Hand-over after the visit to the university synthesis labs

They need a benchtop rotary evaporator with a dry-ice condenser, to strip solvent from samples under vacuum. Their fume cupboards have no cooling water, but dry ice is delivered daily. We plan for 1,500 a year.

**Room.** It gets 800 mm of width, 450 mm of depth and 1,100 mm of height with the head fully raised and at any angle, hoses and mains leads apart. Dry, with its glass, it may weigh 20 kg. The bath goes to the sink for emptying.

**Work**
- 1-litre flasks, filled with up to half a litre (0.7 kg) of ethanol, acetone or dichloromethane.
- Flask speed 30 to 180 rpm, flask angle 20 to 40 degrees, working height adjustable over 80 mm.
- Vacuum down to 15 mbar.
- One filling of dry ice must condense half a litre of ethanol.
- Bath of 4 litres, water or oil, up to 160 C. Four litres of water must go from 20 to 60 C in 15 minutes. A failed control must not let it overheat.
- One hand must lift the flask clear of the bath, with at most 55 N, also in a power cut. The head stays where it is let go.

**Must fit.** Flask joint NS 29/32; receiver joint 35/20 ball; hoses of 8 mm bore; 230 V through C14 inlets.

**Sample.** It may touch nothing that these solvents attack. All glass must come off by hand for washing.

**Safety.** IEC 61010-1 for laboratory equipment, including its 10 degree tipping test, raised and loaded.

**The maker** builds laboratory instruments. Its glass is worked by hand, one piece at a time, and it has no pressure die-casting machine.

---

**What hangs on the stand**

I start with the weights, because they decide the lift and the base. A full-size flask weighs about 3 N and I allow 10 N for its charge. The condenser glass comes to about 16 N and takes 8 N of dry ice. With drive, controls and column, I estimate 78 N of moving parts dry and 96 N loaded.

The flask hangs to the right over the bath and the condenser stands to the left, so they partly balance about the column. Putting the condenser behind the column would save width, but depth is the scarcer limit. The drive axis therefore runs left to right, 110 mm in front of the column's centre.

The base is an L. One leg runs forward under the head and one arm runs left behind the condenser. The right side stays open, because the bath stands there loose and can be carried to the sink.

The tipping test sets the base's material and the length of its arm. The steepest flask angle is the worst, because the condenser leans to the right with the head. Raised, at 45 degrees, with a full flask and no dry ice, about 145 N acts 326 mm up and 64 mm inside the right feet's outer edges: atan(64/326) = 11.1 degrees. With an arm 100 mm shorter, 138 N would act 342 mm up and 54 mm inside, which gives only 9.0 degrees. An aluminium casting would take 26 N out of the bottom and lift the centre to about 394 mm, which gives about 8 degrees. So the base is sand-cast iron, with an 8 mm deck and 6 mm walls, and its arm ends 250 mm left of the column's centre. It is cast face down with draft, and only the top, rim and holes are milled.

**Lifting with one hand and no power**

A motor-driven screw would leave the flask in the hot bath during a power cut. A counterweight for 96 N adds nearly 10 kg and breaks the mass limit. I choose a gas spring with a hand lock.

A spring that carried the full 96 N would throw the empty head upward. A 60 N spring gives about 72 N at the bottom and 61 N at the top, so with the glass on, 6 to 35 N rests on the lock. Raising the loaded head at the top takes 96 - 61 + 5 N of seal friction = 40 N, and about 46 N with the bushes.

An extruded aluminium carriage runs on two 14 mm stainless rods in lined bushes, 76 mm apart between centres. The hand pulls 169 mm in front of the rods, so the carriage would jam at a friction of 76 / (2 x 169) = 0.22. Lined bushes run near 0.1. The column shell is screwed to the carriage and rises with it, so it needs no long slot.

A third rod has 26 grooves at 4.4 mm pitch. A laser-cut trigger under the handle swings its tooth out of them. The tooth sits 10 mm behind its pivot, so the weight pulls it into the groove.

The stroke is 110 mm. At 30 degrees and the lowest setting, the flask's bottom is 75 mm below the bath's rim, so it comes out with 34 mm to spare. Working height is set separately: an extruded post slides 100 mm through the column cap and is clamped by a hand screw. Its tip runs in a closed slot, whose ends are the stops.

The head swings on a 24 mm steel stub, 15 degrees either way from 30. A pin in an oversize hole limits the swing and an M8 knob clamps it.

**Turning glass without metal in the vapour**

The vapour passes through a glass tube inside a hollow stainless shaft, so it never meets the drive. A motor built round the tube would have to give the 0.4 N m that I allow for seal and flask. A 20 W motor at 900 rpm gives 20 / 94 = 0.21 N m. Through 20 brass teeth and 80 acetal teeth that becomes 0.85 N m, at up to 225 rpm. The gears are hobbed at module 1.

At the flattest angle, 13 N at the flask's centre bends the tube's thin shank with 2.4 N m where it enters the shaft's narrow bore. That is 2,400 / 458 mm3 = 5 MPa, against about 7 that I allow for borosilicate glass. It leaves out the sharp corner of the tube's shoulder, 1 mm further out, where a notch factor of 7 / 5 = 1.4 would use up the margin. The corner needs a radius, to be worked out before release. The two 6005 bearings see about 130 N, which is little against their static rating of about 6,500 N each.

The drive housing is a gravity casting in aluminium, with machined seats, since pressure casting isn't available. Its cover is moulded.

A PTFE lip, pressed by two garter springs, seals on the ground tube. A lock ring squeezes a rubber ring on to the tube with a 60 degree turn. An ejector nut on the ring's nose pushes a stuck flask off its taper.

**Cold without water**

A coolant pot fused into the condenser would save the large joint, but nobody could reach inside to wash it. So a separate cold finger hangs in the jacket on a 4 mm perfluoro-rubber ring, squeezed 20%. A steel band with three wedge jaws and a toggle latch holds the flanges. Vapour enters low and the vacuum tap sits high, so it must pass the finger. The condensate drips from the finger's tip into the receiver.

Half a litre of ethanol gives up 0.39 kg x 0.85 = 0.33 MJ. The 0.8 kg of dry ice takes up 0.8 x 0.57 = 0.46 MJ.

All glass is borosilicate, lathe-worked and annealed, and only joints and seats are ground. Bodies are round with sealed-on arms, which suits hand work. A rod and a foam-lined band help to carry the jacket, so it doesn't hang from its arm alone. Two hand knobs close the band.

**The bath**

The deep-drawn stainless bowl holds about 5.5 litres to the brim. Four litres of water need 0.67 MJ for 40 degrees, and the metal about 0.07 MJ more. At 1,010 W that is 12 minutes before losses. A 220 C cut-out sits in series with the relay, so a relay that sticks on can't heat without end. The moulded jacket stands behind glass-wool lagging and a silicone sponge gasket.

At 1,500 a year, moulds pay for covers, nuts and knobs, and dies for the extruded sections. Brackets, chassis and bands are laser-cut and bent. Motor, bearings, gas spring, heating plate, supplies, displays, latch and switched inlets are bought.

**Putting it together**

Feet, gas spring, sole plate and rods go on the base, then carriage, trigger and yoke. Shell and handle follow. The cap is screwed to the extended gas spring and pressed down. Post and pivot block come next; the block's screws must go in before the stub fills its bore. The control box's chassis is screwed on top, then the head, built on the bench, is slid in. Then come the box's cover, the vapour tube, the bath and the rest of the glass.

**Check against the brief**

- Room: met. Width is 641 mm upright and about 713 mm at the worst tilt; depth is 397 mm; height is 971 mm raised and about 1,000 mm tilted.
- Mass: about 18.1 kg (stand 5.7, moving parts 8, bath 4.4), an estimate to be weighed.
- Speed: 180 rpm met, as the drive reaches 225. The slow end, 30 rpm or 120 at the motor, is to be tested.
- Angle 15 to 45 degrees, height 100 mm: met as ranges, but missed in use at the flat end. In 4 litres of water the lowest flask dips about 42 mm at 30 degrees and only 7 mm at 20, so the bath must then be filled higher or stand on a block. Hot oil near the brim can spill, so a fitted stand, 42 - 7 = 35 mm high, must come with it. Where the stand is kept when it isn't needed has to be worked out: it must be held there, and under the receiver it would block the glass on its way down. At 30 degrees and steeper the post must be set 35 mm higher, or the stand taken away with the bath cold, as 75 + 35 = 110 mm would use up the whole stroke. The tilt clamp has no margin, and the hold of the worm that must replace it is to be tested.
- Joints, hoses and inlets: met, with an NS 29/32 cone, a 35/20 ball, 9 mm barbs for the 8 mm hoses and two C14 inlets.
- Flask clear of the bath, by hand, without power: met, but at 40 degrees and the lowest setting by only 1 to 2 mm. Hand-worked glass can vary by that much, so the post's range must start higher there; the 80 mm asked for leaves 20 of its 100 mm for this. The 46 N is to be tested. Let go, the head settles into the next groove, at most 4.4 mm lower: met.
- Bath: 4 litres met, and it lifts away for emptying. It is rated to 180 C; heating time, the cut-out's overshoot with oil, and the plastic jacket's temperature under the rim are to be tested. That a failed control can't overheat it isn't shown: the cut-out lets the plate reach 220 C, 40 above the rating, so a separate limiter on the bowl must be added and its setting worked out.
- Vacuum of 15 mbar and one filling of dry ice: to be tested.
- Contact with the sample: glass, PTFE and perfluoro rubber, which stand the solvents. The grease on the taps is to be tested.
- Glass off by hand: met. The jacket's support band has a hand knob on both sides, each on a long ear that keeps it clear of the band; a socket screw on either side would need a key.
- Tipping: met by estimate, with 11.1 degrees at the steepest angle, and to be tested. The worm, the pin and the bellows will add weight high up: 9 N more, 500 mm up over the column's centre, would leave atan(63/336) = 10.6 degrees.
- Safety otherwise: missed, for the three hazards named below. The rest of IEC 61010-1 is to be tested.

Some weak spots stay open. A loaded head near the top must be held back by about 11 N when the trigger is squeezed; damping for it has to be worked out. Worn bushes would make lowering an empty head much heavier, so their wear is to be tested. The lock ring has no stop at 60 degrees and needs one.

Three others can hurt someone and must go. The gap under the raised column can pinch fingers: a bellows must close it, and shell, carriage and handle must make room for its folds. A loosened tilt knob lets the head swing to its stop: a self-locking worm must replace the clamp, and its room has to be worked out. A loosened post screw can drop the head by up to 100 mm: a sprung pin in the cap must catch the post in steps, and notches that also catch it when it is already falling have to be worked out.

None of these three changes is in the model that follows, nor are the bath's stand, its limiter and the radius at the vapour tube's shoulder, and all six hold up its release. To do next:

1. Work out the worm, the pin, the bellows, the bath's limiter and the vapour tube's radius.
2. Work out the bath's stand and the place where it is kept.
3. Weigh the whole with them and work out the tipping again, at 45 degrees. All additions together may weigh 20 - 18.1 = 1.9 kg, and those that ride on the lift may raise the hand's force by 55 - 46 = 9 N at most.

design.py (build123d, millimetres) builds the pieces and their assembly, and ends with product, the parts list, where each made piece names the folder of its shop programs. Its other words: bodies: what moves as one, the first standing still; joins: how the copies of a body hold; joints: a tree, each at 0 in the pose drawn; stops: copies that meet at the end of a range; loops: pins that close a linkage; couples: gears, screws, belts and cables; followers: pushed along until they touch; springs: their two ends; cables: drawn only; order: each copy with the way it comes from, and how far; show: about six seconds of the product at work; along: threaded on before the wire is fixed; tube: a soft hose that may be pinched shut; bends: pressed aside as the other moves; yearly: how many are made in a year; spec: the ratings, loads, sizes and flows of such a product; turn: leaves its place by turning; harnesses: wires and cables with their ends, holds and runs, cut to length; fills: oil, gas, sand, potting or vacuum in a vessel, not drawn. Part 1 of 3:

FILE: design.py
"""Benchtop rotary evaporator with a dry-ice condenser, a hand lift and a heating bath."""
import math

from build123d import *


DRAFT = 1
SLOPE = math.tan(math.radians(DRAFT))
WALL = 3  # mouldings
PITCH = {3: 0.5, 4: 0.7, 5: 0.8, 6: 1, 8: 1.25, 10: 1.5}
UP, DOWN = (Align.CENTER, Align.CENTER, Align.MIN), (Align.CENTER, Align.CENTER, Align.MAX)
X, Y, Z = Vector(1, 0, 0), Vector(0, 1, 0), Vector(0, 0, 1)
SIDES = (-1, 1)
PIN_HOLE = 4.98  # press fit for the 5 m6 pins

# Stand and lift
FOOT_H, BASE_TOP, BASE_WALL, BASE_DECK, BASE_SEAT, BASE_STOCK, BASE_GRIP = 3, 25, 6, 8, 14, 2, 5.5
BASE_FRONT, BASE_BACK, ARM_END, ARM_FRONT = -305, 68, -250, -32
FEET = [(-240, -18), (-240, 58), (37, 58), (-37, -290), (37, -290)]
BASE_TOOLING = [(-30, -42), (30, -42), (30, 32)]  # holes that hold the casting on the mill
COLUMN_W, COLUMN_D, COLUMN_WALL, COLUMN_CORNER = 94, 110, 2.5, 5
SOLE_T, CAP_Z, CAP_T, COLLAR = 3, 243, 15, (46, 38, 15)
SOLE_TOP = BASE_TOP + SOLE_T
PORTS = [(a * 39, b * 47) for a in SIDES for b in SIDES]
LIFT, POST_RANGE = 110, (-45, 55)
ROD_D, ROD_X, ROD_Y, ROD_L, YOKE_T, BUMPER_T = 14, 29, 6, 206, 4, 3
RODS = [(-ROD_X, ROD_Y), (ROD_X, ROD_Y), (0, ROD_Y)]
NOTCH_Z, NOTCH_W, NOTCH_D, NOTCH_PITCH, TOOTH_H = 6.5, 3, 10, 4.4, 2
NOTCHES = round(LIFT / NOTCH_PITCH) + 1
CARRIAGE_Z, CARRIAGE_H, CHANNEL, BUSH = 30, 91, 24, (16, 15)
STRUT, STRUT_D, STRUT_L = (-24, 38), 15, 180
TRIGGER_T, TRIGGER_PIN, TRIGGER_SWING, TRIGGER_SLOT = 4, (-10, 80), 4, (6, 70)
SPRING_Z, SPRING_PIN_Y, SPRING_L = 104, -46, 28
HANDLE_Z, HANDLE_L, HANDLE_PLATE = 62, 118, 4
HANDLE_SCREWS = [(a * 19, z) for a in SIDES for z in (38, 112)]
POST_W, POST_D, POST_R, POST_Y, POST_Z, POST_L, POST_PLAY = 32, 24, 4, -26, 173, 147, 0.15
POST_SLOT, POST_BOLTS = (8.5, 3), 8

# Head: z runs along the vapour tube toward the flask, y to the back
TILT, TILT_RANGE, AXIS_Y = 30, 15, -110
HEAD = Pos(-29, AXIS_Y, 396) * Rot(0, 90 + TILT, 0)
HEAD_R, HEAD_L, LOBE_R, HEAD_WALL = 47, 56, 25, 2.5
MODULE, WHEEL_TEETH, PINION_TEETH, BACKLASH, GEAR_Z, GEAR_W = 1, 80, 20, 0.1, 44, 7
MOTOR_R, MOTOR_ANGLE, MOTOR_BOLTS = MODULE * (WHEEL_TEETH + PINION_TEETH) / 2, 127, 12.5
PLATE_T, BARREL_L, BEARING, BEARING_Z, LIP_D = 8, 42, (25, 47, 12), (3, 27), 41
SEAT_Z = BEARING_Z[1] + BEARING[2]
LUG_X, LUG_Y, LUG_W, LUG_D, LUG_H, PIVOT_Z = 29, 70, 28, 18, 62, 50
STUB_D, STUB_L, SHANK_D, STUB_GROOVE, STOP_R, STOP_HOLE = 24, 30, 16, (21, 8.5), 21, 16
PIVOT = (HEAD * Pos(LUG_X, LUG_Y, PIVOT_Z)).position
BLOCK_Y, BLOCK_L, BLOCK_TOP, KNOB_ANGLE = PIVOT.Y + 0.5, 30, 374, 20
FLANGE_T, FLANGE_L, FLANGE_THREAD, FLANGE_BOLTS, SEAL_Z, SEAL_T = 12, 27, (70, 2), 39.5, -23, 3  # thread, bolts and seal
SHAFT_Z, SHAFT_END, SHAFT_THREAD, SHAFT_BORE, WHEEL_BORE = -2, 90, (33, 3), 20, 26
CLIP_GROOVE, TUBE_STOP = (23.9, 1.3), 70
RING_Z, RING_D, RING_H, NOSE_END, NOSE_THREAD, LOCK_TURN = 57, 79, 16, 96.5, (40, 3), 60
EJECTOR_Z, EJECTOR_D, EJECTOR_L = 73.5, 46, 28
NUT_Z, NUT_D, NUT_L = -19, 78, 23
BRACKET_Y, BRACKET_W, BRACKET_T, BRACKET_BOLTS = 62, 20, 4, (22, 36)

# Glass
TUBE_D, TUBE_NECK, TUBE_END, FLASK_NECK = SHAFT_BORE - 0.1, 23, -62, 35
NS_D, NS_L, NS_Z = 29.2, 32, 113  # NS 29/32, taper 1:10
FLASK_R, FLASK_Z, RECEIVER_R, RECEIVER_Z = 65, 259, 63, 260
BALL_R, BALL_Z, CUP_R = 17.45, 361, 21  # spherical joint 35/20
JACKET = Pos(-157, AXIS_Y, 0)
JACKET_R, JACKET_BOWL, JOINT_Z, RIM_R, RIM_T, RIM_ANGLE, FINGER_TOP = 50, 445, 729, 66, 6, 20, 774
TAP_D, TAP_L, TAP_PORT = 18.8, 38, 20  # NS 19, taper 1:10
TAP = JACKET * Pos(-114, 0, 653) * Rot(0, -90, 0)  # z = 0 at the barrel's mouth, x up
FEED = HEAD * Pos(21.5, 0, -234) * Rot(180, 0, 0)
GL_D, GL_PITCH, GL_Z, GL_END = 14, 2.5, 33, 45  # GL14 neck and cap
CLIP_Z, CLIP_T, CLIP_GAP, CLIP_W, CLIP_WALL, CLIP_BACK = 113.5, 3, 11, 60, 1.6, 20.5
CLIP_GRIP, CLIP_SET = 0.15, 0.25  # each C is smaller than its neck, and set back from the axis
FORK_T, FORK_PIVOT, FORK_SPRING, FORK_SCREW, EAR_W, EARS = 2, -32, -44, -56, 12, (8, -10.3)
BAND_R, BAND_T, BAND_H, BAND_GAP, BAND_ANGLE, JAW_T, JAW_W = 74, 0.8, 28, 12, 242, 1.5, 20
HOOP_Z, HOOP_H, HOOP_T, LINER_T, LINER_ROOM, HOOP_ANGLE, HOOP_SCREW = 562, 26, 2, 3, 2, 222, (78, -78)
HOOP_R = JACKET_R + LINER_ROOM + HOOP_T
STAY_D, STAY_L, STAY_FOOT, BOSS_D, BOSS_L = 12, 174, 18, 22, 24

# Panels: z = 0 is the front face, y up
BOARD_GAP, BOARD_T, OVERLAY_T, STANDOFF_L = 7, 1.6, 0.2, 50
BOARD_Z = -WALL - BOARD_GAP - BOARD_T
SPEED = dict(overlay=(106, 60), window=(-16.5, 8.5, 57, 25), knob=(32, 10), lamps=[(-44, -16), (-33, -16)], keys=[(-14, -16)],
             board=(0, 0, 104, 59), screws=[(a * 48, b * 25.5) for a in SIDES for b in SIDES])
HEAT = dict(overlay=(118, 62), window=(-23, 5.5, 40, 21), knob=(38, -16), lamps=[(-43, -16), (-24, -16), (-5, -16)], keys=[],
            board=(0, -2.5, 112, 50), screws=[(a * 52, y) for a in SIDES for y in (-23.5, 18.5)])
SPEED_PLUGS, HEAT_PLUGS = [(-19, -24), (-30, -24)], [(-30, -22.5), (-10, -22.5), (40, 10)]
BOX_Y, BOX_Z, BOX_W, BOX_TOP, BOX_STEP, CHASSIS_T, CHASSIS_W = -39, 485, 114, 521, -34, 2, 105
BOX_D = STANDOFF_L + CHASSIS_T - BOARD_Z
BOX_BACK = BOX_Y + BOX_D
PANEL = Location(Plane.XZ.offset(-BOX_Y)) * Pos(0, BOX_Z)
INLET_CUT, INLET_AT, SUPPLY_Z, SUPPLY_BOLTS, EARTH_AT = (47.5, 27.5), (18, 398), 435, (40, 15), (-22, 398)
CHASSIS_BOLTS, RELIEF_AT = [(a * 14, -15) for a in SIDES], (-43, -10)

# Mains switch in the inlet; depths run down from the rocker's pivot
SWITCH, ROCKER_TILT, ROCKER_HEEL = Pos(14, 0, 2), 9, (8.2, 3)
STEM_W, STEM_L, PLUNGER_W, PLUNGER_REACH, SWITCH_SPRING = 5, 10.5, 3, 11, (2.8, 2, 7)
BLADE_W, BLADE_T, BLADE_ARM, BLADE_TILT = 4, 0.6, 5.5, 10

# Cable fittings
P_CLIP_D = 5  # diameter of the cable or bundle that it holds
P_CLIP_W = 10  # width of the band
P_CLIP_T = 1.2  # thickness of the band
P_CLIP_BEND = 1  # inner radius of the upper leg's bend
P_CLIP_HOLE = 4.4  # screw hole
P_CLIP_HX = 10.5  # from the cable's axis to the screw
P_CLIP_END = 15.5  # from the cable's axis to the legs' end
RELIEF_HOLE = 10  # panel hole, diameter
RELIEF_FLATS = 9  # panel hole, across its two flats
RELIEF_PANEL = 2  # thickest panel; the thinnest is 0.8
RELIEF_HEAD = 13  # head, largest width
RELIEF_HEAD_T = 5.6  # head stands out from the panel
RELIEF_LENGTH = 14  # length in all
RELIEF_CORD_W = 5  # cord width
RELIEF_CORD_H = 5  # cord height; equal to the width if round

# Bath
BATH = Pos(198, AXIS_Y, 0)
BATH_R, BATH_TOP, BOWL_R, BOWL_Z, BOWL_T = 150, 232, 120, 106, 1
SKIRT_R, SKIRT_Z, SEAM_R, SEAM_Z, GASKET_W, GASKET_T, GASKET_ROOM, FLOOR_T = 146, 12, 136, 74, 12, 6, 4.1, 2
SLEEVE_H = BATH_TOP - BOWL_T - GASKET_ROOM - SEAM_Z
CONSOLE_W, CONSOLE_FRONT, CONSOLE_Z, CONSOLE_TOP, CONSOLE_LEAN = 126, -186, 30, 90, 30
CONSOLE = Pos(0, CONSOLE_FRONT, CONSOLE_Z) * Rot(90 - CONSOLE_LEAN, 0, 0) * Pos(0, 34.5)
SOCKET_W, SOCKET_BACK, SOCKET_TOP = 70, 149, 58
SOCKET = Pos(0, SOCKET_BACK, SKIRT_Z) * Rot(DRAFT - 90, 0, 0) * Pos(0, -23)
PILLAR_L, HEATER_T, FOOT_SEAT = 80, 12, 3.4
PILLARS = [(a * 56, b * 56) for a in SIDES for b in SIDES]
BATH_FEET = [(a * 92, b * 92) for a in SIDES for b in SIDES]
BATH_SUPPLY, RELAY_AT, RELAY_BOLTS, BATH_EARTH = (-95, 0), (95, 0), 23.8, (0, 70)
NUT_T, WASHER_T, LUG_T, HEATER_POSTS = 3.2, 0.5, 1, [(40, 40), (60, 30)]
CUTOUT_AT, SENSOR_AT, BOWL_EARTH = (55, 0), (-13, -9), (-13, 9)


def polar(r, angle):
    return r * math.cos(math.radians(angle)), r * math.sin(math.radians(angle))


def corners(points):
    """(x, y), (x, y, radius) for a rounded corner, (x, y, xm, ym) for an arc to here: as a chain of (end, arc's middle or None)."""
    chain = []
    for k, p in enumerate(points):
        here = Vector(*p[:2])
        if len(p) == 3:
            a, b = [(Vector(*q[:2]) - here).normalized() for q in (points[k - 1], points[(k + 1) % len(points)])]
            half = math.acos(a.dot(b)) / 2
            reach = p[2] / math.tan(half)
            chain += [(here + a * reach, None), (here + b * reach, here + (a + b).normalized() * (p[2] / math.sin(half) - p[2]))]
        else:
            chain.append((here, Vector(*p[2:]) if len(p) == 4 else None))
    return chain


def outline(points, plane=Plane.XY):
    chain = corners(points)
    edges = [Edge.make_line(a, b) if mid is None else Edge.make_three_point_arc(a, mid, b)
             for (a, _), (b, mid) in zip(chain[-1:] + chain, chain) if (a - b).length > 1e-6]
    face = Face(Wire(edges))
    return plane * (face if face.normal_at().Z > 0 else -face)


def half_section(points):
    """Half a section, (radius, z), ready to revolve."""
    return outline(points, Plane.XZ)


def ring(d, bore, z0, z1):
    return half_section([(bore / 2, z0), (d / 2, z0), (d / 2, z1), (bore / 2, z1)])


def strip(start, heading, moves, t, plane=Plane.XY):
    """A bent strip from the side: lengths, and (angle, inside radius) for bends. The metal lies left of the path."""
    at, under, over = Vector(*start), [start], []
    left = lambda r, a: Vector(*polar(r, a + 90))
    for move in moves:
        back = tuple(at + left(t, heading))[:2]
        if isinstance(move, tuple):
            angle, r = move[0], move[1] + t if move[0] > 0 else -move[1]
            centre, mid, heading = at + left(r, heading), heading + angle / 2, heading + angle
            at = centre - left(r, heading)
            under.append(tuple(at)[:2] + tuple(centre - left(r, mid))[:2])
            over.append(back + tuple(centre - left(r - t, mid))[:2])
        else:
            at += Vector(*polar(move, heading))
            under.append(tuple(at)[:2])
            over.append(back)
    return outline([*under, tuple(at + left(t, heading))[:2], *over[::-1]], plane)


def hole(at, along, d, depth, **more):
    return dict(at=list(Vector(at)), along=list(along), d=d, depth=depth, **more)


def tapped(at, along, m, depth):
    return hole(at, along, round(m - PITCH[m], 1), depth + 4 * PITCH[m], tap=m, tap_depth=depth)


def reamed(at, along, d, depth):
    return hole(at, along, round(d - 0.2, 1), depth + 1, ream=d)


def bores(holes):
    """What these holes take away; threads at their major diameter."""
    cuts = []
    for h in holes:
        mouth = Plane(h["at"], z_dir=h["along"])
        for d, depth in (h.get("ream", h["d"]), h["depth"]), (h.get("tap"), h.get("tap_depth")):
            if d:
                cuts.append(Solid.make_cylinder(d / 2, depth + 0.5, mouth.offset(-0.5)))
        if sink := h.get("countersink"):
            cuts.append(Solid.make_cone(sink / 2 + 0.5, 0, sink / 2 + 0.5, mouth.offset(-0.5)))
    return cuts


# Stand and lift

def base_plan(inset):
    x, r = COLUMN_W / 2 - inset, 3
    return [(x, BASE_FRONT + inset, r), (x, BASE_BACK - inset, r), (ARM_END + inset, BASE_BACK - inset, r), (ARM_END + inset, ARM_FRONT + inset, r),
            (-76 + inset / 2, ARM_FRONT + inset), (-x, -125, -54.5 + inset, -76), (-x, BASE_FRONT + inset, r)]


def base_casting():
    """Iron, so that the stand keeps upright with the head raised and loaded."""
    rim, roof = FOOT_H - BASE_GRIP, BASE_TOP - BASE_DECK
    section = lambda inset, z: outline(base_plan(inset), Plane.XY.offset(z))
    with BuildPart() as hollow:
        loft([section(BASE_WALL, rim), section(BASE_WALL + 0.6, roof)], ruled=True)
        fillet(hollow.edges().group_by(Axis.Z)[-1], 2.5)
        for z, places, size in (rim, FEET, (28, 28)), (BASE_SEAT - BASE_STOCK, [(3, ROD_Y)], (COLUMN_W - 6, 24)):
            with BuildSketch(Plane.XY.offset(z)):
                with Locations(*places):
                    RectangleRounded(*size, 4)
            extrude(amount=BASE_TOP - z, taper=-2 * DRAFT, mode=Mode.SUBTRACT)
    with BuildPart() as base:
        loft([section(0.5, rim), section(0, BASE_TOP + BASE_STOCK)], ruled=True)
        add(hollow.part, mode=Mode.SUBTRACT)
        step = [(ARM_END, rim), (-COLUMN_W / 2, rim), (-COLUMN_W / 2 - 0.5, FOOT_H - BASE_STOCK), (ARM_END, FOOT_H - BASE_STOCK)]
        extrude(outline(step, Plane.XZ), -BASE_FRONT, both=True, mode=Mode.SUBTRACT)  # the leg keeps more stock, for the vise
    return base.part


BASE_HOLES = [*[h for x, y in RODS for h in (hole((x, y, BASE_TOP), -Z, 6.6, 14), hole((x, y, BASE_SEAT - BASE_STOCK), Z, 13, BASE_STOCK, flat=True))], tapped((*STRUT, BASE_TOP), -Z, 6, 10),
              *[hole((x, y, BASE_TOP), -Z, 6.6, BASE_DECK + 2) for x, y in BASE_TOOLING]]


def make_base():
    with BuildPart() as base:
        add(base_casting())
        split(bisect_by=Plane.XY.offset(FOOT_H), keep=Keep.TOP)
        split(bisect_by=Plane.XY.offset(BASE_TOP), keep=Keep.BOTTOM)
        add(bores(BASE_HOLES), mode=Mode.SUBTRACT)
    return base.part


def column_plan():
    x, y, c = COLUMN_W / 2, COLUMN_D / 2, COLUMN_CORNER
    quarter = [(x, y - c, 2), (x - c, y, 2)]
    half = quarter + [(-u, v, r) for u, v, r in quarter[::-1]]
    return half + [(-u, -v, r) for u, v, r in half]


def column_room():
    x, y = COLUMN_W / 2 - COLUMN_WALL, COLUMN_D / 2 - COLUMN_WALL
    quarter = [(x, y - 9.5, 1), (x - 9.5, y - 9.5, 4), (x - 9.5, y, 1)]
    half = quarter + [(-u, v, r) for u, v, r in quarter[::-1]]
    return half + [(-u, -v, r) for u, v, r in half]


def make_sole_plate():
    with BuildPart() as plate:
        with BuildSketch():
            add(outline(column_plan()))
            for d, places in (6.6, RODS), (STRUT_D + 1, [STRUT]):
                with Locations(*places):
                    Circle(d / 2, mode=Mode.SUBTRACT)
        extrude(amount=SOLE_T)
    return plate.part


ROD_HOLES = [tapped((0, 0, 0), Z, 6, 18), tapped((0, 0, ROD_L), -Z, 6, 12)]


def make_guide_rod():
    with BuildPart() as rod:
        Cylinder(ROD_D / 2, ROD_L, align=UP)
        chamfer(rod.edges().filter_by(GeomType.CIRCLE), 0.5)
        add(bores(ROD_HOLES), mode=Mode.SUBTRACT)
    return rod.part


def make_lock_rod():
    with BuildPart() as rod:
        add(make_guide_rod())
        notches = [NOTCH_Z + k * NOTCH_PITCH for k in range(NOTCHES)]
        revolve([ring(ROD_D + 1, NOTCH_D, z, z + NOTCH_W) for z in notches], mode=Mode.SUBTRACT)
    return rod.part


def make_yoke():
    with BuildPart() as yoke:
        with BuildSketch():
            SlotCenterToCenter(2 * ROD_X, 18)
            with GridLocations(ROD_X, 0, 3, 1):
                Circle(3.3, mode=Mode.SUBTRACT)
        extrude(amount=YOKE_T)
    return yoke.part


def carriage_plan():
    front, x = COLUMN_WALL - COLUMN_D / 2, CHANNEL / 2
    half = [(x, ROD_Y + 9, 4), (x, front, 1), (25, front, 1), (25, ROD_Y - 12, 1), (ROD_X + 13, ROD_Y - 12, 10), (ROD_X + 13, ROD_Y + 18, 10)]
    return half + [(-u, v, r) for u, v, r in half[::-1]]


CARRIAGE_HOLES = [*[reamed((x, y, CARRIAGE_H), -Z, BUSH[0], CARRIAGE_H + 6) for x, y in RODS[:2]],
                  *[tapped((x, COLUMN_WALL - COLUMN_D / 2, z - CARRIAGE_Z), Y, 4, 12) for x, z in HANDLE_SCREWS],
                  *[reamed((25, y, z - CARRIAGE_Z), -X, PIN_HOLE, 53) for y, z in (TRIGGER_PIN, (SPRING_PIN_Y, SPRING_Z))]]


def make_carriage():
    with BuildPart() as carriage:
        extrude(outline(carriage_plan()), CARRIAGE_H)
        add(bores(CARRIAGE_HOLES), mode=Mode.SUBTRACT)
    return carriage.part


TRIGGER_HOLES = [reamed((*TRIGGER_PIN, TRIGGER_T), -Z, 5.1, TRIGGER_T + 2)]


def trigger_blank():
    back, tip, tooth = ROD_Y - ROD_D / 2, ROD_Y - NOTCH_D / 2 - 0.2, SOLE_TOP + NOTCH_Z + NOTCH_W - 0.4
    hook = SPRING_PIN_Y + 2.5 + SPRING_L
    with BuildSketch() as blank:
        add(outline([(back, tooth - TOOTH_H), (tip, tooth - TOOTH_H), (tip, tooth), (back, tooth), (back, 42), (-3, 80, 10), (-4.5, 110, 3), (hook, 110, 3), (hook, 92, 5),
                     (-24, 69, 5), (-58, 69, 20), (-150, 54, 4), (-148, 40, 4), (-80, 40, 6), (-62, 54, 4), (-20, 56, 6), (-10, 32, 2), (back - 1, 32)]))
        with Locations((hook + 5, SPRING_Z)):
            Circle(2, mode=Mode.SUBTRACT)
    return blank.sketch


def make_trigger():
    with BuildPart() as trigger:
        extrude(trigger_blank(), TRIGGER_T)
        add(bores(TRIGGER_HOLES), mode=Mode.SUBTRACT)
    return trigger.part


SHELL_H = CAP_Z - SOLE_TOP
SHELL_HOLES = [*[hole((x, -COLUMN_D / 2, z - SOLE_TOP), Y, 4.5, 5) for x, z in HANDLE_SCREWS], *[tapped((x, y, SHELL_H), -Z, 4, 12) for x, y in PORTS]]


def make_column_shell():
    with BuildPart() as shell:
        with BuildSketch():
            add(outline(column_plan()))
            add(outline(column_room()), mode=Mode.SUBTRACT)
        extrude(amount=SHELL_H)
        with BuildSketch(Plane.XZ.offset(COLUMN_D / 2)):
            SlotCenterToCenter(2 * (TRIGGER_SLOT[1] - SOLE_TOP), TRIGGER_SLOT[0], rotation=90)
        extrude(amount=-2 * COLUMN_WALL, mode=Mode.SUBTRACT)
        add(bores(SHELL_HOLES), mode=Mode.SUBTRACT)
    return shell.part


GRIP = [(3, 17, 22, 15), (HANDLE_L, 14, 15, 13)]  # z, half width, above and below the middle


def grip_sections(inset):
    (z0, *root), (z1, *tip) = GRIP
    return [outline([(w + 2 - 1.3 * inset, inset - down, 8 - inset), (w - 5 - 0.7 * inset, up - inset, 8 - inset), (5 - w + 0.7 * inset, up - inset, 8 - inset), (1.3 * inset - w - 2, inset - down, 8 - inset)],
                    Plane.XY.offset(z)) for z, (w, up, down) in ((-1 if inset else z0, root), (z1 - inset, tip))]


def make_handle():
    with BuildPart() as handle:
        extrude(outline([(24, -30), (24, 57), (-24, 57, 0, 63), (-24, -30), (24, -30, 0, -33)]), HANDLE_PLATE, taper=2 * DRAFT)
        loft(grip_sections(0), ruled=True)
        fillet(handle.edges().group_by(Axis.Z)[-1], 3)
        loft(grip_sections(WALL), ruled=True, mode=Mode.SUBTRACT)
        add(trigger_slot(), mode=Mode.SUBTRACT)
        with Locations(*[(x, z - HANDLE_Z, HANDLE_PLATE) for x, z in HANDLE_SCREWS]):
            CounterSinkHole(2.25, 4.5, HANDLE_PLATE + 1, 90)
    return handle.part


def trigger_slot():
    with BuildPart() as slot:
        with BuildSketch(Plane.XY.offset(-1)):
            with Locations((0, -14)):
                Rectangle(TRIGGER_T + 3, 20)
        extrude(amount=102, taper=DRAFT / 2)
    return slot.part


CAP_HOLES = [*[h for x, y in PORTS for h in (hole((x, y, CAP_T), -Z, 4.5, CAP_T + 1), hole((x, y, CAP_T), -Z, 7.5, 3, flat=True))], tapped((*STRUT, 0), Z, 6, 8)]
CAP_SCREW = [hole((0, COLUMN_D / 2, CAP_T / 2), -Y, 8.5, 46), tapped((0, 10, CAP_T / 2), -Y, 8, 28)]


def post_way():
    return Pos(0, POST_Y) * RectangleRounded(POST_W + 2 * POST_PLAY, POST_D + 2 * POST_PLAY, POST_R + POST_PLAY, mode=Mode.PRIVATE)


def make_column_cap():
    way = post_way()
    with BuildPart() as cap:
        extrude(outline(column_plan()), CAP_T)
        with BuildSketch():
            with Locations((0, POST_Y)):
                RectangleRounded(*COLLAR[:2], 8)
        extrude(amount=-COLLAR[2])
        extrude(way, 2 * CAP_T, both=True, mode=Mode.SUBTRACT)
        add(bores(CAP_HOLES + CAP_SCREW), mode=Mode.SUBTRACT)
    return cap.part


def post_plan():
    x, y = POST_W / 2, POST_D / 2
    half = [(3.5, 3.5 - y, 1), (5, -y, 1), (x, -y, POST_R), (x, y, POST_R)]
    return half + [(-u, v, r) for u, v, r in half[::-1]]


POST_HOLES = [tapped((a * POST_BOLTS, 0, POST_L), -Z, 5, 12) for a in SIDES]
POST_SLOT_Z = [CAP_Z + CAP_T / 2 - POST_Z - end + a * (POST_SLOT[0] - 8) / 2 for end, a in zip(POST_RANGE, SIDES)]


def make_post():
    with BuildPart() as post:
        extrude(outline(post_plan()), POST_L)
        with BuildSketch(Plane.XZ.offset(-POST_D / 2)):
            with Locations((0, sum(POST_SLOT_Z) / 2)):
                SlotCenterToCenter(POST_SLOT_Z[0] - POST_SLOT_Z[1], POST_SLOT[0], rotation=90)
        extrude(amount=POST_SLOT[1], mode=Mode.SUBTRACT)
        add(bores(POST_HOLES), mode=Mode.SUBTRACT)
    return post.part


# Head

BLOCK_UP, BLOCK_DOWN, BLOCK_FACET = BLOCK_TOP - PIVOT.Z, PIVOT.Z - POST_Z - POST_L, 26
KNOB_WAY = Vector(*polar(1, KNOB_ANGLE))
BLOCK_HOLES = [hole((0, 0, 0), -Z, STUB_D - 0.5, BLOCK_L + 1, bore=STUB_D), hole((*polar(STOP_R, 180 - TILT), 0), -Z, STOP_HOLE, 6, flat=True),
               *[h for a in SIDES for at in [(a * POST_BOLTS - PIVOT.X, BLOCK_UP, BLOCK_Y - POST_Y)]
                 for h in (hole(at, -Y, 9, BLOCK_UP + BLOCK_DOWN - 7, flat=True), hole(at, -Y, 5.5, BLOCK_UP + BLOCK_DOWN + 1))],
               *[tapped((x - PIVOT.X, BLOCK_UP, BLOCK_Y - y), -Y, 4, 8) for x, y in CHASSIS_BOLTS]]
BLOCK_SCREW = [tapped(KNOB_WAY * BLOCK_FACET + Z * (BLOCK_Y - POST_Y), -KNOB_WAY, 8, 17)]


def block_plan():
    facet = lambda y: ((BLOCK_FACET - y * KNOB_WAY.Y) / KNOB_WAY.X, y, 2)
    return [(-17, -BLOCK_DOWN, 1), (17, -BLOCK_DOWN, 1), facet(0), facet(BLOCK_UP), (-29, BLOCK_UP, 2), (-29, 0, 2)]


def make_pivot_block():
    with BuildPart() as block:
        extrude(outline(block_plan()), -BLOCK_L)
        Cylinder(STUB_D / 2, BLOCK_L, align=DOWN, mode=Mode.SUBTRACT)
        add(bores(BLOCK_HOLES + BLOCK_SCREW), mode=Mode.SUBTRACT)
    return block.part


STUB_R, SHANK_R, STUB_GROOVE_Z = STUB_D / 2 - 0.025, SHANK_D / 2 + 0.025, POST_Y - PIVOT.Y - STUB_GROOVE[1] / 2
STUB = [(SHANK_R - 0.5, -LUG_D + 1), (SHANK_R, -LUG_D + 2.5), (SHANK_R, 0), (STUB_R, 0), (STUB_R, STUB_L)]


def make_pivot_stub():
    with BuildPart() as stub:
        revolve(half_section([(0, STUB[0][1]), *STUB, (0, STUB_L)]))
        revolve(ring(STUB_D + 1, STUB_GROOVE[0], STUB_GROOVE_Z, STUB_GROOVE_Z + STUB_GROOVE[1]), mode=Mode.SUBTRACT)
    return stub.part


MOTOR = Vector(*polar(MOTOR_R, MOTOR_ANGLE))
MOTOR_SCREWS = [MOTOR + Vector(*polar(MOTOR_BOLTS, MOTOR_ANGLE + a)) for a in (60, 180, 300)]
FLANGE_SCREWS = [polar(FLANGE_BOLTS, a) for a in (60, 200, 300)]
COVER_SCREWS = [Rot(0, 0, a) * Pos(r, 0, 0) * Rot(0, 90 - DRAFT, 0) * Pos(-z, 0, 0) for a, r, z in ((0, HEAD_R, 17), (MOTOR_ANGLE, MOTOR_R + LOBE_R, 4.2))]


def inward(place):
    return -Plane(place).z_dir


def head_plan(inset, z):
    big, small = HEAD_R - inset - z * SLOPE, LOBE_R - inset - z * SLOPE
    turn = math.degrees(math.acos((HEAD_R - LOBE_R) / MOTOR_R))
    lobe = lambda a: tuple(MOTOR + Vector(*polar(small, MOTOR_ANGLE + a)))[:2]
    return outline([polar(big, MOTOR_ANGLE + turn), polar(big, MOTOR_ANGLE - turn) + polar(big, MOTOR_ANGLE + 180), lobe(-turn), lobe(turn) + lobe(0)], Plane.XY.offset(z))


HOUSING_STOCK = 1
P_CLIP = Pos(LUG_X + LUG_W / 2 + 1, LUG_Y - 11, -HOUSING_STOCK) * Rot(0, 90 - DRAFT, 0) * Pos(-23, 0, 0)
HOUSING_HOLES = [*[tapped((x, y, 0), Z, 4, 10) for x, y in FLANGE_SCREWS], *[hole(p, Z, 3.4, PLATE_T + 1, countersink=7.2) for p in MOTOR_SCREWS],
                 *[tapped((x, BRACKET_Y, 0), Z, 5, 11) for x in BRACKET_BOLTS],
                 reamed((LUG_X, LUG_Y, PIVOT_Z), -Y, SHANK_D, LUG_D + 2), reamed((LUG_X, LUG_Y, PIVOT_Z - STOP_R), -Y, PIN_HOLE, LUG_D + 2)]
HOUSING_SIDE_HOLES = [tapped((p * Pos(0, 0, -HEAD_WALL)).position, inward(p), 4, 9) for p in COVER_SCREWS] + [tapped(P_CLIP.position, inward(P_CLIP), 4, 10)]


def housing_casting():
    z = -HOUSING_STOCK
    with BuildPart() as casting:
        extrude(head_plan(HEAD_WALL + 0.5, z), PLATE_T - z, taper=DRAFT)
        with BuildSketch(Plane.XY.offset(z)):
            with Locations((LUG_X, LUG_Y + 2 - 20)):
                RectangleRounded(LUG_W + 2, 40, 3)
            with Locations((LUG_X - 6, 30)):
                Rectangle(LUG_W - 10, 20)
        extrude(amount=PLATE_T - z, taper=DRAFT)
        with BuildSketch(Plane.XY.offset(z)):
            with Locations((LUG_X, LUG_Y + 2 - (LUG_D + 3) / 2)):
                RectangleRounded(LUG_W + 2, LUG_D + 3, 3)
        extrude(amount=LUG_H - z, taper=DRAFT)
        revolve(half_section([(0, z), (29, z), (28, BARREL_L, 2), (0, BARREL_L)]))
        edge = HEAD_R - HEAD_WALL - 0.05
        extrude(outline([(24, -6), polar(edge, -8), polar(edge, 8) + (edge, 0), (24, 6)], Plane.XY.offset(z)), 25, taper=DRAFT)  # two pads take the cover's screws
        pad = [tuple(MOTOR + Vector(*polar(LOBE_R - HEAD_WALL - 0.05, MOTOR_ANGLE + a)))[:2] for a in (-12, 12, 0)]
        extrude(outline([tuple(MOTOR)[:2], pad[0], pad[1] + pad[2]], Plane.XY.offset(z)), PLATE_T - z, taper=DRAFT)
        revolve(half_section([(0, z), (BEARING[1] / 2 - 0.8, z), (BEARING[1] / 2 - 1.8, SEAT_Z - 1), (LIP_D / 2 - 0.8, SEAT_Z - 1), (LIP_D / 2 - 1, BARREL_L), (0, BARREL_L)]), mode=Mode.SUBTRACT)
    return casting.part


def make_drive_housing():
    with BuildPart() as housing:
        add(housing_casting())
        split(bisect_by=Plane.XY, keep=Keep.TOP)
        split(bisect_by=Plane.XZ.offset(-LUG_Y), keep=Keep.TOP)
        Cylinder(BEARING[1] / 2, SEAT_Z, align=UP, mode=Mode.SUBTRACT)
        Cylinder(LIP_D / 2, BARREL_L, align=UP, mode=Mode.SUBTRACT)
        add(bores(HOUSING_HOLES + HOUSING_SIDE_HOLES), mode=Mode.SUBTRACT)
    return housing.part


COVER_HOLES = [hole(p.position, inward(p), 4.5, HEAD_WALL + 2) for p in COVER_SCREWS]


def head_body(inset):
    with BuildPart() as body:
        extrude(head_plan(inset, 0), HEAD_L - inset, taper=DRAFT)
        fillet(body.edges().group_by(Axis.Z)[-1], 9 - inset)
    return body.part


def cover_notches():
    """For the pivot lug's neck and the motor's leads."""
    with BuildPart() as notches:
        for x, y, w, d, h in (LUG_X, 36, LUG_W + 5, 36, PLATE_T + 0.5), (40, 25, 16, 10, 17):
            with BuildSketch():
                with Locations((x, y)):
                    Rectangle(w, d)
            extrude(amount=h, taper=3 * DRAFT)
    return notches.part


def cover_moulding():
    with BuildPart() as cover:
        add(head_body(0))
        add(head_body(HEAD_WALL), mode=Mode.SUBTRACT)
        add(cover_notches(), mode=Mode.SUBTRACT)
        Cylinder(SHAFT_THREAD[0] / 2 + 1.5, HEAD_L, align=UP, mode=Mode.SUBTRACT)
    return cover.part


def make_head_cover():
    with BuildPart() as cover:
        add(cover_moulding())
        add(bores(COVER_HOLES), mode=Mode.SUBTRACT)
    return cover.part


FLANGE_HOLES = [h for x, y in FLANGE_SCREWS for h in (hole((x, y, -FLANGE_T), Z, 4.5, FLANGE_T + 1), hole((x, y, -FLANGE_T), Z, 7.5, 4.5, flat=True))]
SPIGOT_R, PILOT_R, SEAL_R, FLANGE_RELIEF = FLANGE_THREAD[0] / 2, BEARING[1] / 2 - 0.02, 31.5, (67, 4)
FLANGE_FRONT = [(SPIGOT_R - 1.5, -FLANGE_L), (SPIGOT_R, 1.5 - FLANGE_L), (SPIGOT_R, -FLANGE_T), (HEAD_R - 1, -FLANGE_T), (HEAD_R, 1 - FLANGE_T), (HEAD_R, 0)]
FLANGE_BACK = [(PILOT_R - 0.5, BEARING_Z[0]), (PILOT_R, BEARING_Z[0] - 0.5), (PILOT_R, 0), (HEAD_R, 0)]
FLANGE_BORE = [(SEAL_R, -FLANGE_L), (SEAL_R, SEAL_Z), (LIP_D / 2, SEAL_Z), (LIP_D / 2, BEARING_Z[0])]


def make_drive_flange():
    with BuildPart() as flange:
        revolve(half_section(FLANGE_FRONT + FLANGE_BACK[-2::-1] + FLANGE_BORE[::-1]))
        revolve(ring(FLANGE_THREAD[0] + 1, FLANGE_RELIEF[0], -FLANGE_T - FLANGE_RELIEF[1], -FLANGE_T), mode=Mode.SUBTRACT)
        add(bores(FLANGE_HOLES), mode=Mode.SUBTRACT)
    return flange.part


SPACER = (BEARING[1] - 0.2, LIP_D, BEARING_Z[1] - BEARING_Z[0] - BEARING[2])
JOURNAL_R, WHEEL_SEAT_R, NOSE_R, SHOULDER_Z = BEARING[0] / 2 + 0.005, WHEEL_BORE / 2 + 0.04, SHAFT_THREAD[0] / 2, GEAR_Z + GEAR_W
SHAFT_BACK = [(JOURNAL_R - 0.5, SHAFT_Z), (JOURNAL_R, SHAFT_Z + 1), (JOURNAL_R, SEAT_Z + 0.5), (WHEEL_SEAT_R, SEAT_Z + 2), (WHEEL_SEAT_R, SHOULDER_Z), (NOSE_R, SHOULDER_Z)]
SHAFT_FRONT = [(NOSE_R - 1.5, SHAFT_END), (NOSE_R, SHAFT_END - 1.5), (NOSE_R, SHOULDER_Z)]
SHAFT_MOUTH = [(TUBE_NECK / 2 + 0.3, SHAFT_END), (TUBE_NECK / 2 + 0.3, TUBE_STOP), (SHAFT_BORE / 2, TUBE_STOP)]


def make_drive_shaft():
    with BuildPart() as shaft:
        revolve(half_section(SHAFT_BACK + SHAFT_FRONT[-2::-1] + SHAFT_MOUTH + [(SHAFT_BORE / 2, SHAFT_Z)]))
        revolve(ring(BEARING[0] + 1, CLIP_GROOVE[0], BEARING_Z[0] - CLIP_GROOVE[1], BEARING_Z[0]), mode=Mode.SUBTRACT)
    return shaft.part


def gear_plan(teeth):
    r = MODULE * teeth / 2
    base, root, tip = r * math.cos(math.radians(20)), r - 1.25 * MODULE, r + MODULE
    involute = lambda a: math.tan(a) - a
    half = lambda q: math.degrees((math.pi * MODULE / 2 - BACKLASH) / (2 * r) + involute(math.radians(20)) - involute(math.acos(min(base / q, 1))))
    low, points = root + 0.35 * MODULE, []
    for k in range(teeth):
        at = lambda q, side, more=0: polar(q, 360 * k / teeth + side * (half(q) + more))
        foot = math.degrees(0.2 * MODULE / root)
        points += [at(root, -1, foot), at(low, -1), at(tip, -1) + at(r, -1), at(tip, 1), at(low, 1) + at(r, 1), at(root, 1, foot)]
    return outline(points, Plane.XY.offset(GEAR_Z))


def gear_blank(teeth, hub_d, hub_z):
    tip = MODULE * (teeth / 2 + 1)
    return [(hub_d / 2, hub_z), (hub_d / 2, GEAR_Z), (tip, GEAR_Z), (tip, SHOULDER_Z)]


WHEEL_HUB, PINION_HUB, MOTOR_SHAFT, MOTOR_FLAT = (32, SEAT_Z), (14, 37), 5, 0.5
PINION_SCREW = [tapped((PINION_HUB[0] / 2, 0, PINION_HUB[1] + 3.5), -X, 3, 5.5)]


def make_gear(teeth, hub, bore, holes=()):
    with BuildPart() as gear:
        extrude(gear_plan(teeth), GEAR_W)
        revolve(ring(hub[0], 0, hub[1], GEAR_Z))
        Cylinder(bore / 2, SHOULDER_Z, align=UP, mode=Mode.SUBTRACT)
        if holes:
            add(bores(holes), mode=Mode.SUBTRACT)
    return gear.part


def make_wheel():
    return make_gear(WHEEL_TEETH, WHEEL_HUB, WHEEL_BORE)


def make_pinion():
    return make_gear(PINION_TEETH, PINION_HUB, MOTOR_SHAFT, PINION_SCREW)


def make_bearing_spacer():
    return make_sleeve(*SPACER)


SEAL = [(11.1, SEAL_Z + 11), (11.1, SEAL_Z), (SEAL_R - 0.2, SEAL_Z), (SEAL_R - 0.2, SEAL_Z - SEAL_T)]
SEAL_BORE, SEAL_GROOVE, SEAL_SPRINGS = TUBE_D - 0.08, (21, 2), (SEAL_Z + 5, SEAL_Z + 8.5)
SEAL_RING, SEAL_REBATE, SEAL_RELIEF = (55, 2), 1.6, [(SEAL_BORE / 2, SEAL_Z + 3.5), (10.3, SEAL_Z + 1.5), (10.3, SEAL[-1][1])]


def make_vacuum_seal():
    with BuildPart() as seal:
        revolve(half_section([(SEAL_BORE / 2, SEAL[0][1]), *SEAL, *SEAL_RELIEF[::-1]]))
        revolve(ring(2 * SEAL_R, SEAL_RING[0], SEAL[-1][1], SEAL[-1][1] + SEAL_REBATE), mode=Mode.SUBTRACT)
        revolve([ring(25, SEAL_GROOVE[0], z - SEAL_GROOVE[1] / 2, z + SEAL_GROOVE[1] / 2) for z in SEAL_SPRINGS], mode=Mode.SUBTRACT)
    return seal.part


def ribs(r, z0, z1, size, count):
    """Round grip ribs on a drafted wall of radius r."""
    rib = Pos(r, 0, z0) * Rot(0, -DRAFT, 0) * Solid.make_cone(size, 0.85 * size, z1 - z0)
    return [Rot(0, 0, 360 * k / count) * rib for k in range(count)]


def make_lock_ring():
    r, h, nose, bore, end, hole_r = RING_D / 2, RING_H, NOSE_THREAD[0] / 2, SHAFT_THREAD[0] / 2, NOSE_END - RING_Z, TUBE_NECK / 2 + 0.3
    seat = SHAFT_END - RING_Z + 0.6
    with BuildPart() as lock:
        revolve(half_section([(r - 4, 0), (r, 0), (r - 0.1, 3), (r - 1.4, 3), (r - 1.4 - (h - 3) * SLOPE, h, 1), (nose, h), (nose, end - 1), (nose - 1, end),
                         (hole_r, end), (hole_r, seat + 3.5), (hole_r + 3.5, seat), (bore, seat), (bore, h - WALL), (r - 4.3, h - WALL, 1)]))
        add(ribs(r - 1.7, 2.5, h - 1, 1.5, 48))
    return lock.part


def make_ejector_nut():
    r, bore = EJECTOR_D / 2, NOSE_THREAD[0] / 2
    with BuildPart() as nut:
        revolve(half_section([(bore, 0), (r + 0.3, 0), (r + 0.1, 11), (r - 0.6, 11), (r - 0.9, EJECTOR_L, 0.8), (16.5, EJECTOR_L), (16.5, EJECTOR_L - WALL), (bore, EJECTOR_L - WALL)]))
        add(ribs(r - 0.9, 10.5, EJECTOR_L - 1, 0.95, 48))
    return nut.part


ARM_R, ARM_FLANGE, COIL = 27, (31, 7), 6  # the jacket's vapour arm, and the spring ring behind its flange
COIL_Z = SEAL_Z - SEAL_T - ARM_FLANGE[1] - COIL / 2


def make_condenser_nut():
    r, bore, lip = NUT_D / 2, FLANGE_THREAD[0] / 2, ARM_FLANGE[0] + 0.5
    cone = ARM_R + COIL / 2 + NUT_Z - COIL_Z + COIL / math.sqrt(2)  # radius + height on the 45 degree seat
    with BuildPart() as nut:
        revolve(half_section([(bore, 0), (r, 0), (r - NUT_L * SLOPE, NUT_L, 1), (lip, NUT_L), (lip, cone - lip), (bore, cone - bore)]))
        add(ribs(r - 0.7, 0, NUT_L - 1, 1.7, 16))
    return nut.part


def clip_half(neck, h):
    """One C-spring, with its arms to the end loops and to the bridge. Its back lies behind the neck, so that only its jaws press."""
    r = neck / 2 - CLIP_GRIP
    throat, lip = 0.88 * r, 0.485 * r - CLIP_SET
    with BuildPart() as half:
        for x, front, back in (CLIP_W / 2 + 1, CLIP_WALL / 2, -CLIP_WALL / 2), (2, 0, -CLIP_BACK - CLIP_WALL):
            extrude(outline([(-x, back), (x, back), (x, front), (-x, front)]), h, taper=DRAFT / 2)
        with Locations((0, -CLIP_SET)):
            Cone(r + CLIP_WALL, r + CLIP_WALL - h * SLOPE / 2, h, align=UP)
            Cylinder(r, h, align=UP, mode=Mode.SUBTRACT)
        extrude(outline([(throat, 0), (throat, lip), (r + 10, 25), (-r - 10, 25), (-throat, lip), (-throat, 0)]), h, mode=Mode.SUBTRACT)
    return half.part


def make_flask_clip():
    h = CLIP_GAP / 2 + CLIP_T
    with BuildPart() as clip:
        add([Rot(0, turn, 0) * clip_half(d, h + 1) for d, turn in ((TUBE_NECK, 180), (FLASK_NECK, 0))])
        with BuildSketch(Plane.XZ):
            RectangleRounded(CLIP_W, 2 * h, h - 0.5)
        extrude(amount=30, both=True, mode=Mode.INTERSECT)
        add(clip_window(), mode=Mode.SUBTRACT)
    return clip.part


def clip_window():
    """The room between the two C-springs, open to their mouths; the bridge closes its back."""
    with BuildPart() as window:
        with BuildSketch(Plane.XZ.offset(-30)):
            RectangleRounded(CLIP_W - 2 * CLIP_T + 0.5, CLIP_GAP + 1, CLIP_GAP / 2)
        extrude(amount=30 + CLIP_BACK, taper=DRAFT / 2)
    return window.part


# Glass: each tube is (place, outside, room); stock is left for grinding

def arc(r, z, a, b):
    """The arc from a to b degrees above the equator of a ball at height z."""
    (x, y), (xm, ym) = polar(r, b), polar(r, (a + b) / 2)
    return x, z + y, xm, z + ym


def ball(r, z, a):
    return arc(r, z, a, a)[:2]


def closed(profile):
    return half_section([(0, profile[0][1]), *profile, (0, profile[-1][1])])


def blown(tubes, holes=()):
    with BuildPart() as glass:
        for place, outside, _ in tubes:
            revolve(place * closed(outside), Axis(place))
        for place, _, room in tubes:
            if room:
                revolve(place * closed(room), Axis(place), mode=Mode.SUBTRACT)
        if holes:
            add(bores(holes), mode=Mode.SUBTRACT)
    return glass.part


def taper(d, length, z, way, stock=0):
    return [(d / 2 + stock, z), ((d - length / 10) / 2 + stock, z + way * length)]


def vapour_tube(stock=0):
    r, neck, end, collar = TUBE_D / 2, TUBE_NECK / 2, NS_Z + NS_L, CLIP_Z - CLIP_GAP / 2
    outside = [(r + stock, TUBE_END), (r + stock, TUBE_STOP + 1.1), (neck, TUBE_STOP + 1.4), (neck, collar), (16, collar + 0.2, 1.5), (16, NS_Z - 1, 1), *taper(NS_D, NS_L, NS_Z, 1, stock)]
    return [(Pos(), outside, [(r - 2, TUBE_END - 1), (r - 2, TUBE_STOP + 2), (neck - 2.5, TUBE_STOP + 6), (neck - 2.5, NS_Z - 4), (12, NS_Z + 1, 3), (10.6, end + 1)])]


def flask(stock=0):
    r, end = FLASK_R, NS_Z + NS_L
    outside = [(19.5, NS_Z, 1.5), (19.5, NS_Z + 6, 1.5), (FLASK_NECK / 2, NS_Z + 6), (FLASK_NECK / 2, end + 13, 20), ball(r, FLASK_Z, -31), arc(r, FLASK_Z, -31, 90)]
    room = [(NS_D / 2 - stock, NS_Z - 1), *taper(NS_D, NS_L, NS_Z, 1, -stock), (15.3, end + 5, 3), (15.3, end + 13.6, 22), ball(r - 2.2, FLASK_Z, -31), arc(r - 2.2, FLASK_Z, -31, 90)]
    return [(Pos(), [(NS_D / 2 - 1, NS_Z), *outside], room)]


def receiver(stock=0):
    r, z = RECEIVER_R, RECEIVER_Z
    outside = [(0, z - r), arc(r, z, -90, 73), (12.5, z + r + 0.5, 5), (12.5, ball(CUP_R, BALL_Z, -53.5)[1]), arc(CUP_R, BALL_Z, -53, -14), (CUP_R + 1, BALL_Z - 4.5, 1), (CUP_R + 1, BALL_Z - 1, 1), (BALL_R - 1, BALL_Z - 1)]
    room = [(0, z - r + 2.2), arc(r - 2.2, z, -90, 73), (10, z + r - 1.7, 6), ball(BALL_R - stock, BALL_Z, -55), arc(BALL_R - stock, BALL_Z, -55, 0)]
    return [(Pos(), outside, room)]


def rim_back(r, way):
    """A point on the sloping back of a flange; way is 1 for the upper one."""
    return r, JOINT_Z + way * (RIM_T + (RIM_R - r) * math.tan(math.radians(RIM_ANGLE)))


def barrel(place, length, stock):
    outside = [(11.5, -length), (11.5, -5), (13, -4, 1), (13, 0, 1), (8, 0)]
    return place, outside, [(9, -length - 1), (9, -TAP_L - 3), *taper(TAP_D, TAP_L, 0, -1, -stock)[::-1], (TAP_D / 2 - stock, 1)]


def port(tap, way):
    return tap * Pos(0, 0, -TAP_PORT) * Rot(0, way * 90, 0)


def jacket(stock=0):
    r, z, top, own = JACKET_R, JACKET_BOWL, JOINT_Z - 0.1 + stock, JACKET.inverse()
    outside = [ball(BALL_R + stock, BALL_Z, -50), arc(BALL_R + stock, BALL_Z, -50, 42), (13, z - r + 0.7, 4), ball(r, z, -69), arc(r, z, -69, 0), (r, 672, 30), (55, 690, 30),
               (*rim_back(55, -1), 3), (*rim_back(RIM_R, -1), 1), (RIM_R, top, 1), (r, top)]
    room = [(10, BALL_Z - 15), (10, z - r + 3.3, 6), ball(r - 3, z, -69), arc(r - 3, z, -69, 0), (r - 3, 672, 30), (51.5, 690, 30), (51.5, top + 1)]
    face, back = SEAL_Z - SEAL_T, SEAL_Z - SEAL_T - ARM_FLANGE[1]
    arm = own * HEAD, [(ARM_R, -125), (ARM_R, back), (ARM_FLANGE[0], back), (ARM_FLANGE[0], face + stock)], [(ARM_R - 3, -126), (ARM_R - 3, face + 1)]
    neck = [(5.5, 9), (5.5, GL_Z - 2), (GL_D / 2, GL_Z), (GL_D / 2, GL_END)], [(3, 6), (3, GL_END + 1)]
    nipple = [(4.5, 9), (4.5, 40), (3.8, 41), (4.5, 43), (3.6, 50)], [(2.2, 6), (2.2, 51)]
    return [(Pos(), outside, room), arm, barrel(own * TAP, 72, stock), barrel(own * FEED, 54, stock),
            *[(port(own * TAP, way), *neck) for way in SIDES], (port(own * FEED, 1), *nipple)]


RIM_GROOVE = (56, 61, 3)


def finger(stock=0):
    under = JOINT_Z + 0.1 - stock
    outside = [(0, 453), (4.5, 453, 4), (32, 550, 40), (33, 596, 15), (41, 612, 15), (41, under, 4), (RIM_R, under, 1), (*rim_back(RIM_R, 1), 1), (*rim_back(54, 1), 3), (54, FINGER_TOP, 1), (49, FINGER_TOP)]
    room = [(0, 456), (2.7, 456, 2), (29.5, 550.4, 40), (30.5, 596.6, 15), (38.5, 612.6, 15), (38.5, JOINT_Z + 4, 6), (50.5, JOINT_Z + 5, 5), (50.5, FINGER_TOP + 1)]
    return [(Pos(), outside, room)]


def plug(bar, stem, stock=0):
    """A hollow tap plug with a cross bar; the feed plug ends in a stem for its tube."""
    cone = taper(TAP_D, TAP_L - 2, 0, -1, stock - 0.015)[::-1]
    outside = [(3.6, -TAP_L - stem), (3.6, -TAP_L - 3)] * bool(stem) + [*cone, (TAP_D / 2, 4, 2), (5, 9, 2), (5, 17)]
    room = [(2, -TAP_L - stem - 1), (2, -TAP_L - 1), (5.3, 3 - TAP_L)] if stem else [(5.3, -TAP_L)]
    handle = Pos(0, 0, 17) * Rot(0, 90, 0), [(0, -bar / 2), (4.5, -bar / 2, 2.5), (4.5, bar / 2, 2.5), (0, bar / 2)], None
    return [(Pos(), outside, [*room, (6.8, 3, 3), (0, 5)]), handle]


VACUUM_PLUG, FEED_PLUG = (28, 0), (45, 14)
PLUG_HOLE = [hole((TAP_D / 2, 0, -TAP_PORT), -X, 4.5, 6)]


def make_vapour_tube():
    return blown(vapour_tube())


def make_evaporating_flask():
    return blown(flask())


def make_receiver():
    return blown(receiver())


def make_condenser_jacket():
    with BuildPart() as glass:
        add(blown(jacket()))
        revolve(ring(2 * RIM_GROOVE[1], 2 * RIM_GROOVE[0], JOINT_Z - 0.1 - RIM_GROOVE[2], JOINT_Z), mode=Mode.SUBTRACT)
    return glass.part


def make_cold_finger():
    return blown(finger())


def make_vacuum_plug():
    return blown(plug(*VACUUM_PLUG), PLUG_HOLE)


def make_feed_plug():
    return blown(plug(*FEED_PLUG), PLUG_HOLE)


# Fittings on the glass

BARB_Z = GL_END + 2
BARB = [(3.6, 21), (4.5, 17), (3.9, 15.5), (4.5, 11.5), (3.9, 10), (4.5, 6), (4.5, 2), (6.8, 2), (6.8, 0)]
BARB_BORE, CAP_H = 5, 18.5

def make_hose_barb():
    with BuildPart() as barb:
        revolve(half_section([(BARB_BORE / 2, BARB[0][1]), *BARB, (BARB_BORE / 2, 0)]))
    return barb.part


def make_screw_cap():
    ceiling = BARB_Z + 2 - GL_Z
    with BuildPart() as cap:
        revolve(half_section([(GL_D / 2, 0), (9.3, 0), (9.3 - CAP_H * SLOPE, CAP_H, 0.8), (4.7, CAP_H), (4.7, ceiling), (GL_D / 2, ceiling)]))
        add(ribs(9.1, 0, CAP_H - 1, 0.8, 16))
    return cap.part


LID_R, LID_T = 56, 4


def make_lid():
    with BuildPart() as lid:
        revolve(half_section([(2.75, 0), (46.7, 0), (47, -5), (49.3, -5), (49.6, 0), (LID_R, 0), (LID_R - 0.1, LID_T, 2), (2.7, LID_T)]))
    return lid.part


CLAMP_BAND = polar(BAND_R, BAND_GAP / 2), 90 + BAND_GAP / 2, [(360 - BAND_GAP, BAND_R - BAND_T)], BAND_T
JAW_BACK, JAW_WING, JAW_ANGLES = math.sqrt((BAND_R - BAND_T) ** 2 - (JAW_W / 2) ** 2), 9, (60, 180, 300)


def jaw_path():
    turn = 90 - RIM_ANGLE
    half = rim_back(JAW_BACK - JAW_T, 1)[1] - JOINT_Z - JAW_T * math.tan(math.radians(turn / 2))
    bend, wing = Vector(*polar(2 * JAW_T, -turn)), Vector(*polar(JAW_WING, RIM_ANGLE))
    start = Vector(JAW_BACK - 2 * JAW_T, -half) + bend - wing
    return tuple(start)[:2], RIM_ANGLE, [JAW_WING, (turn, JAW_T), 2 * half, (turn, JAW_T), JAW_WING], JAW_T


def hoop_path():  # half of the support band
    gap, flat, ear, r = 10, 2.5, 36, HOOP_T
    (x, y), (dx, dy) = polar(HOOP_R + r, gap), polar(flat, gap - 90)
    return (x + dx + ear, y + dy - r), 180, [ear, (gap - 90, r), flat, (180 - 2 * gap, HOOP_R - HOOP_T), flat, (gap - 90, r), ear], HOOP_T


HOOP_EAR = hoop_path()[0][1]
HOOP_HOLES = [hole((x, HOOP_EAR, 0), -Y, 6.6, HOOP_T + 1) for x in HOOP_SCREW]
LINER = polar(JACKET_R + LINER_ROOM, 13), 103, [(154, JACKET_R + LINER_ROOM - LINER_T)], LINER_T
STAY_Z = (HEAD * Pos(4, 0, 0)).position.Z + 3 * BRACKET_T
BRACKET_START = (HEAD * Pos(44, 0, 0)).position
BRACKET = (BRACKET_START.X, BRACKET_START.Z), 90 - TILT, [40, (90 + TILT, BRACKET_T), 131], BRACKET_T
BRACKET_PLACE = Location(Plane.XZ.offset(-AXIS_Y - BRACKET_Y))
BRACKET_HOLES = [*[hole(p.position, inward(p), 5.5, BRACKET_T + 1) for x in BRACKET_BOLTS for p in [BRACKET_PLACE.inverse() * HEAD * Pos(x, BRACKET_Y, 0)]],
                 hole((JACKET.position.X, STAY_Z, 0), -Y, 10.5, BRACKET_T + 1)]
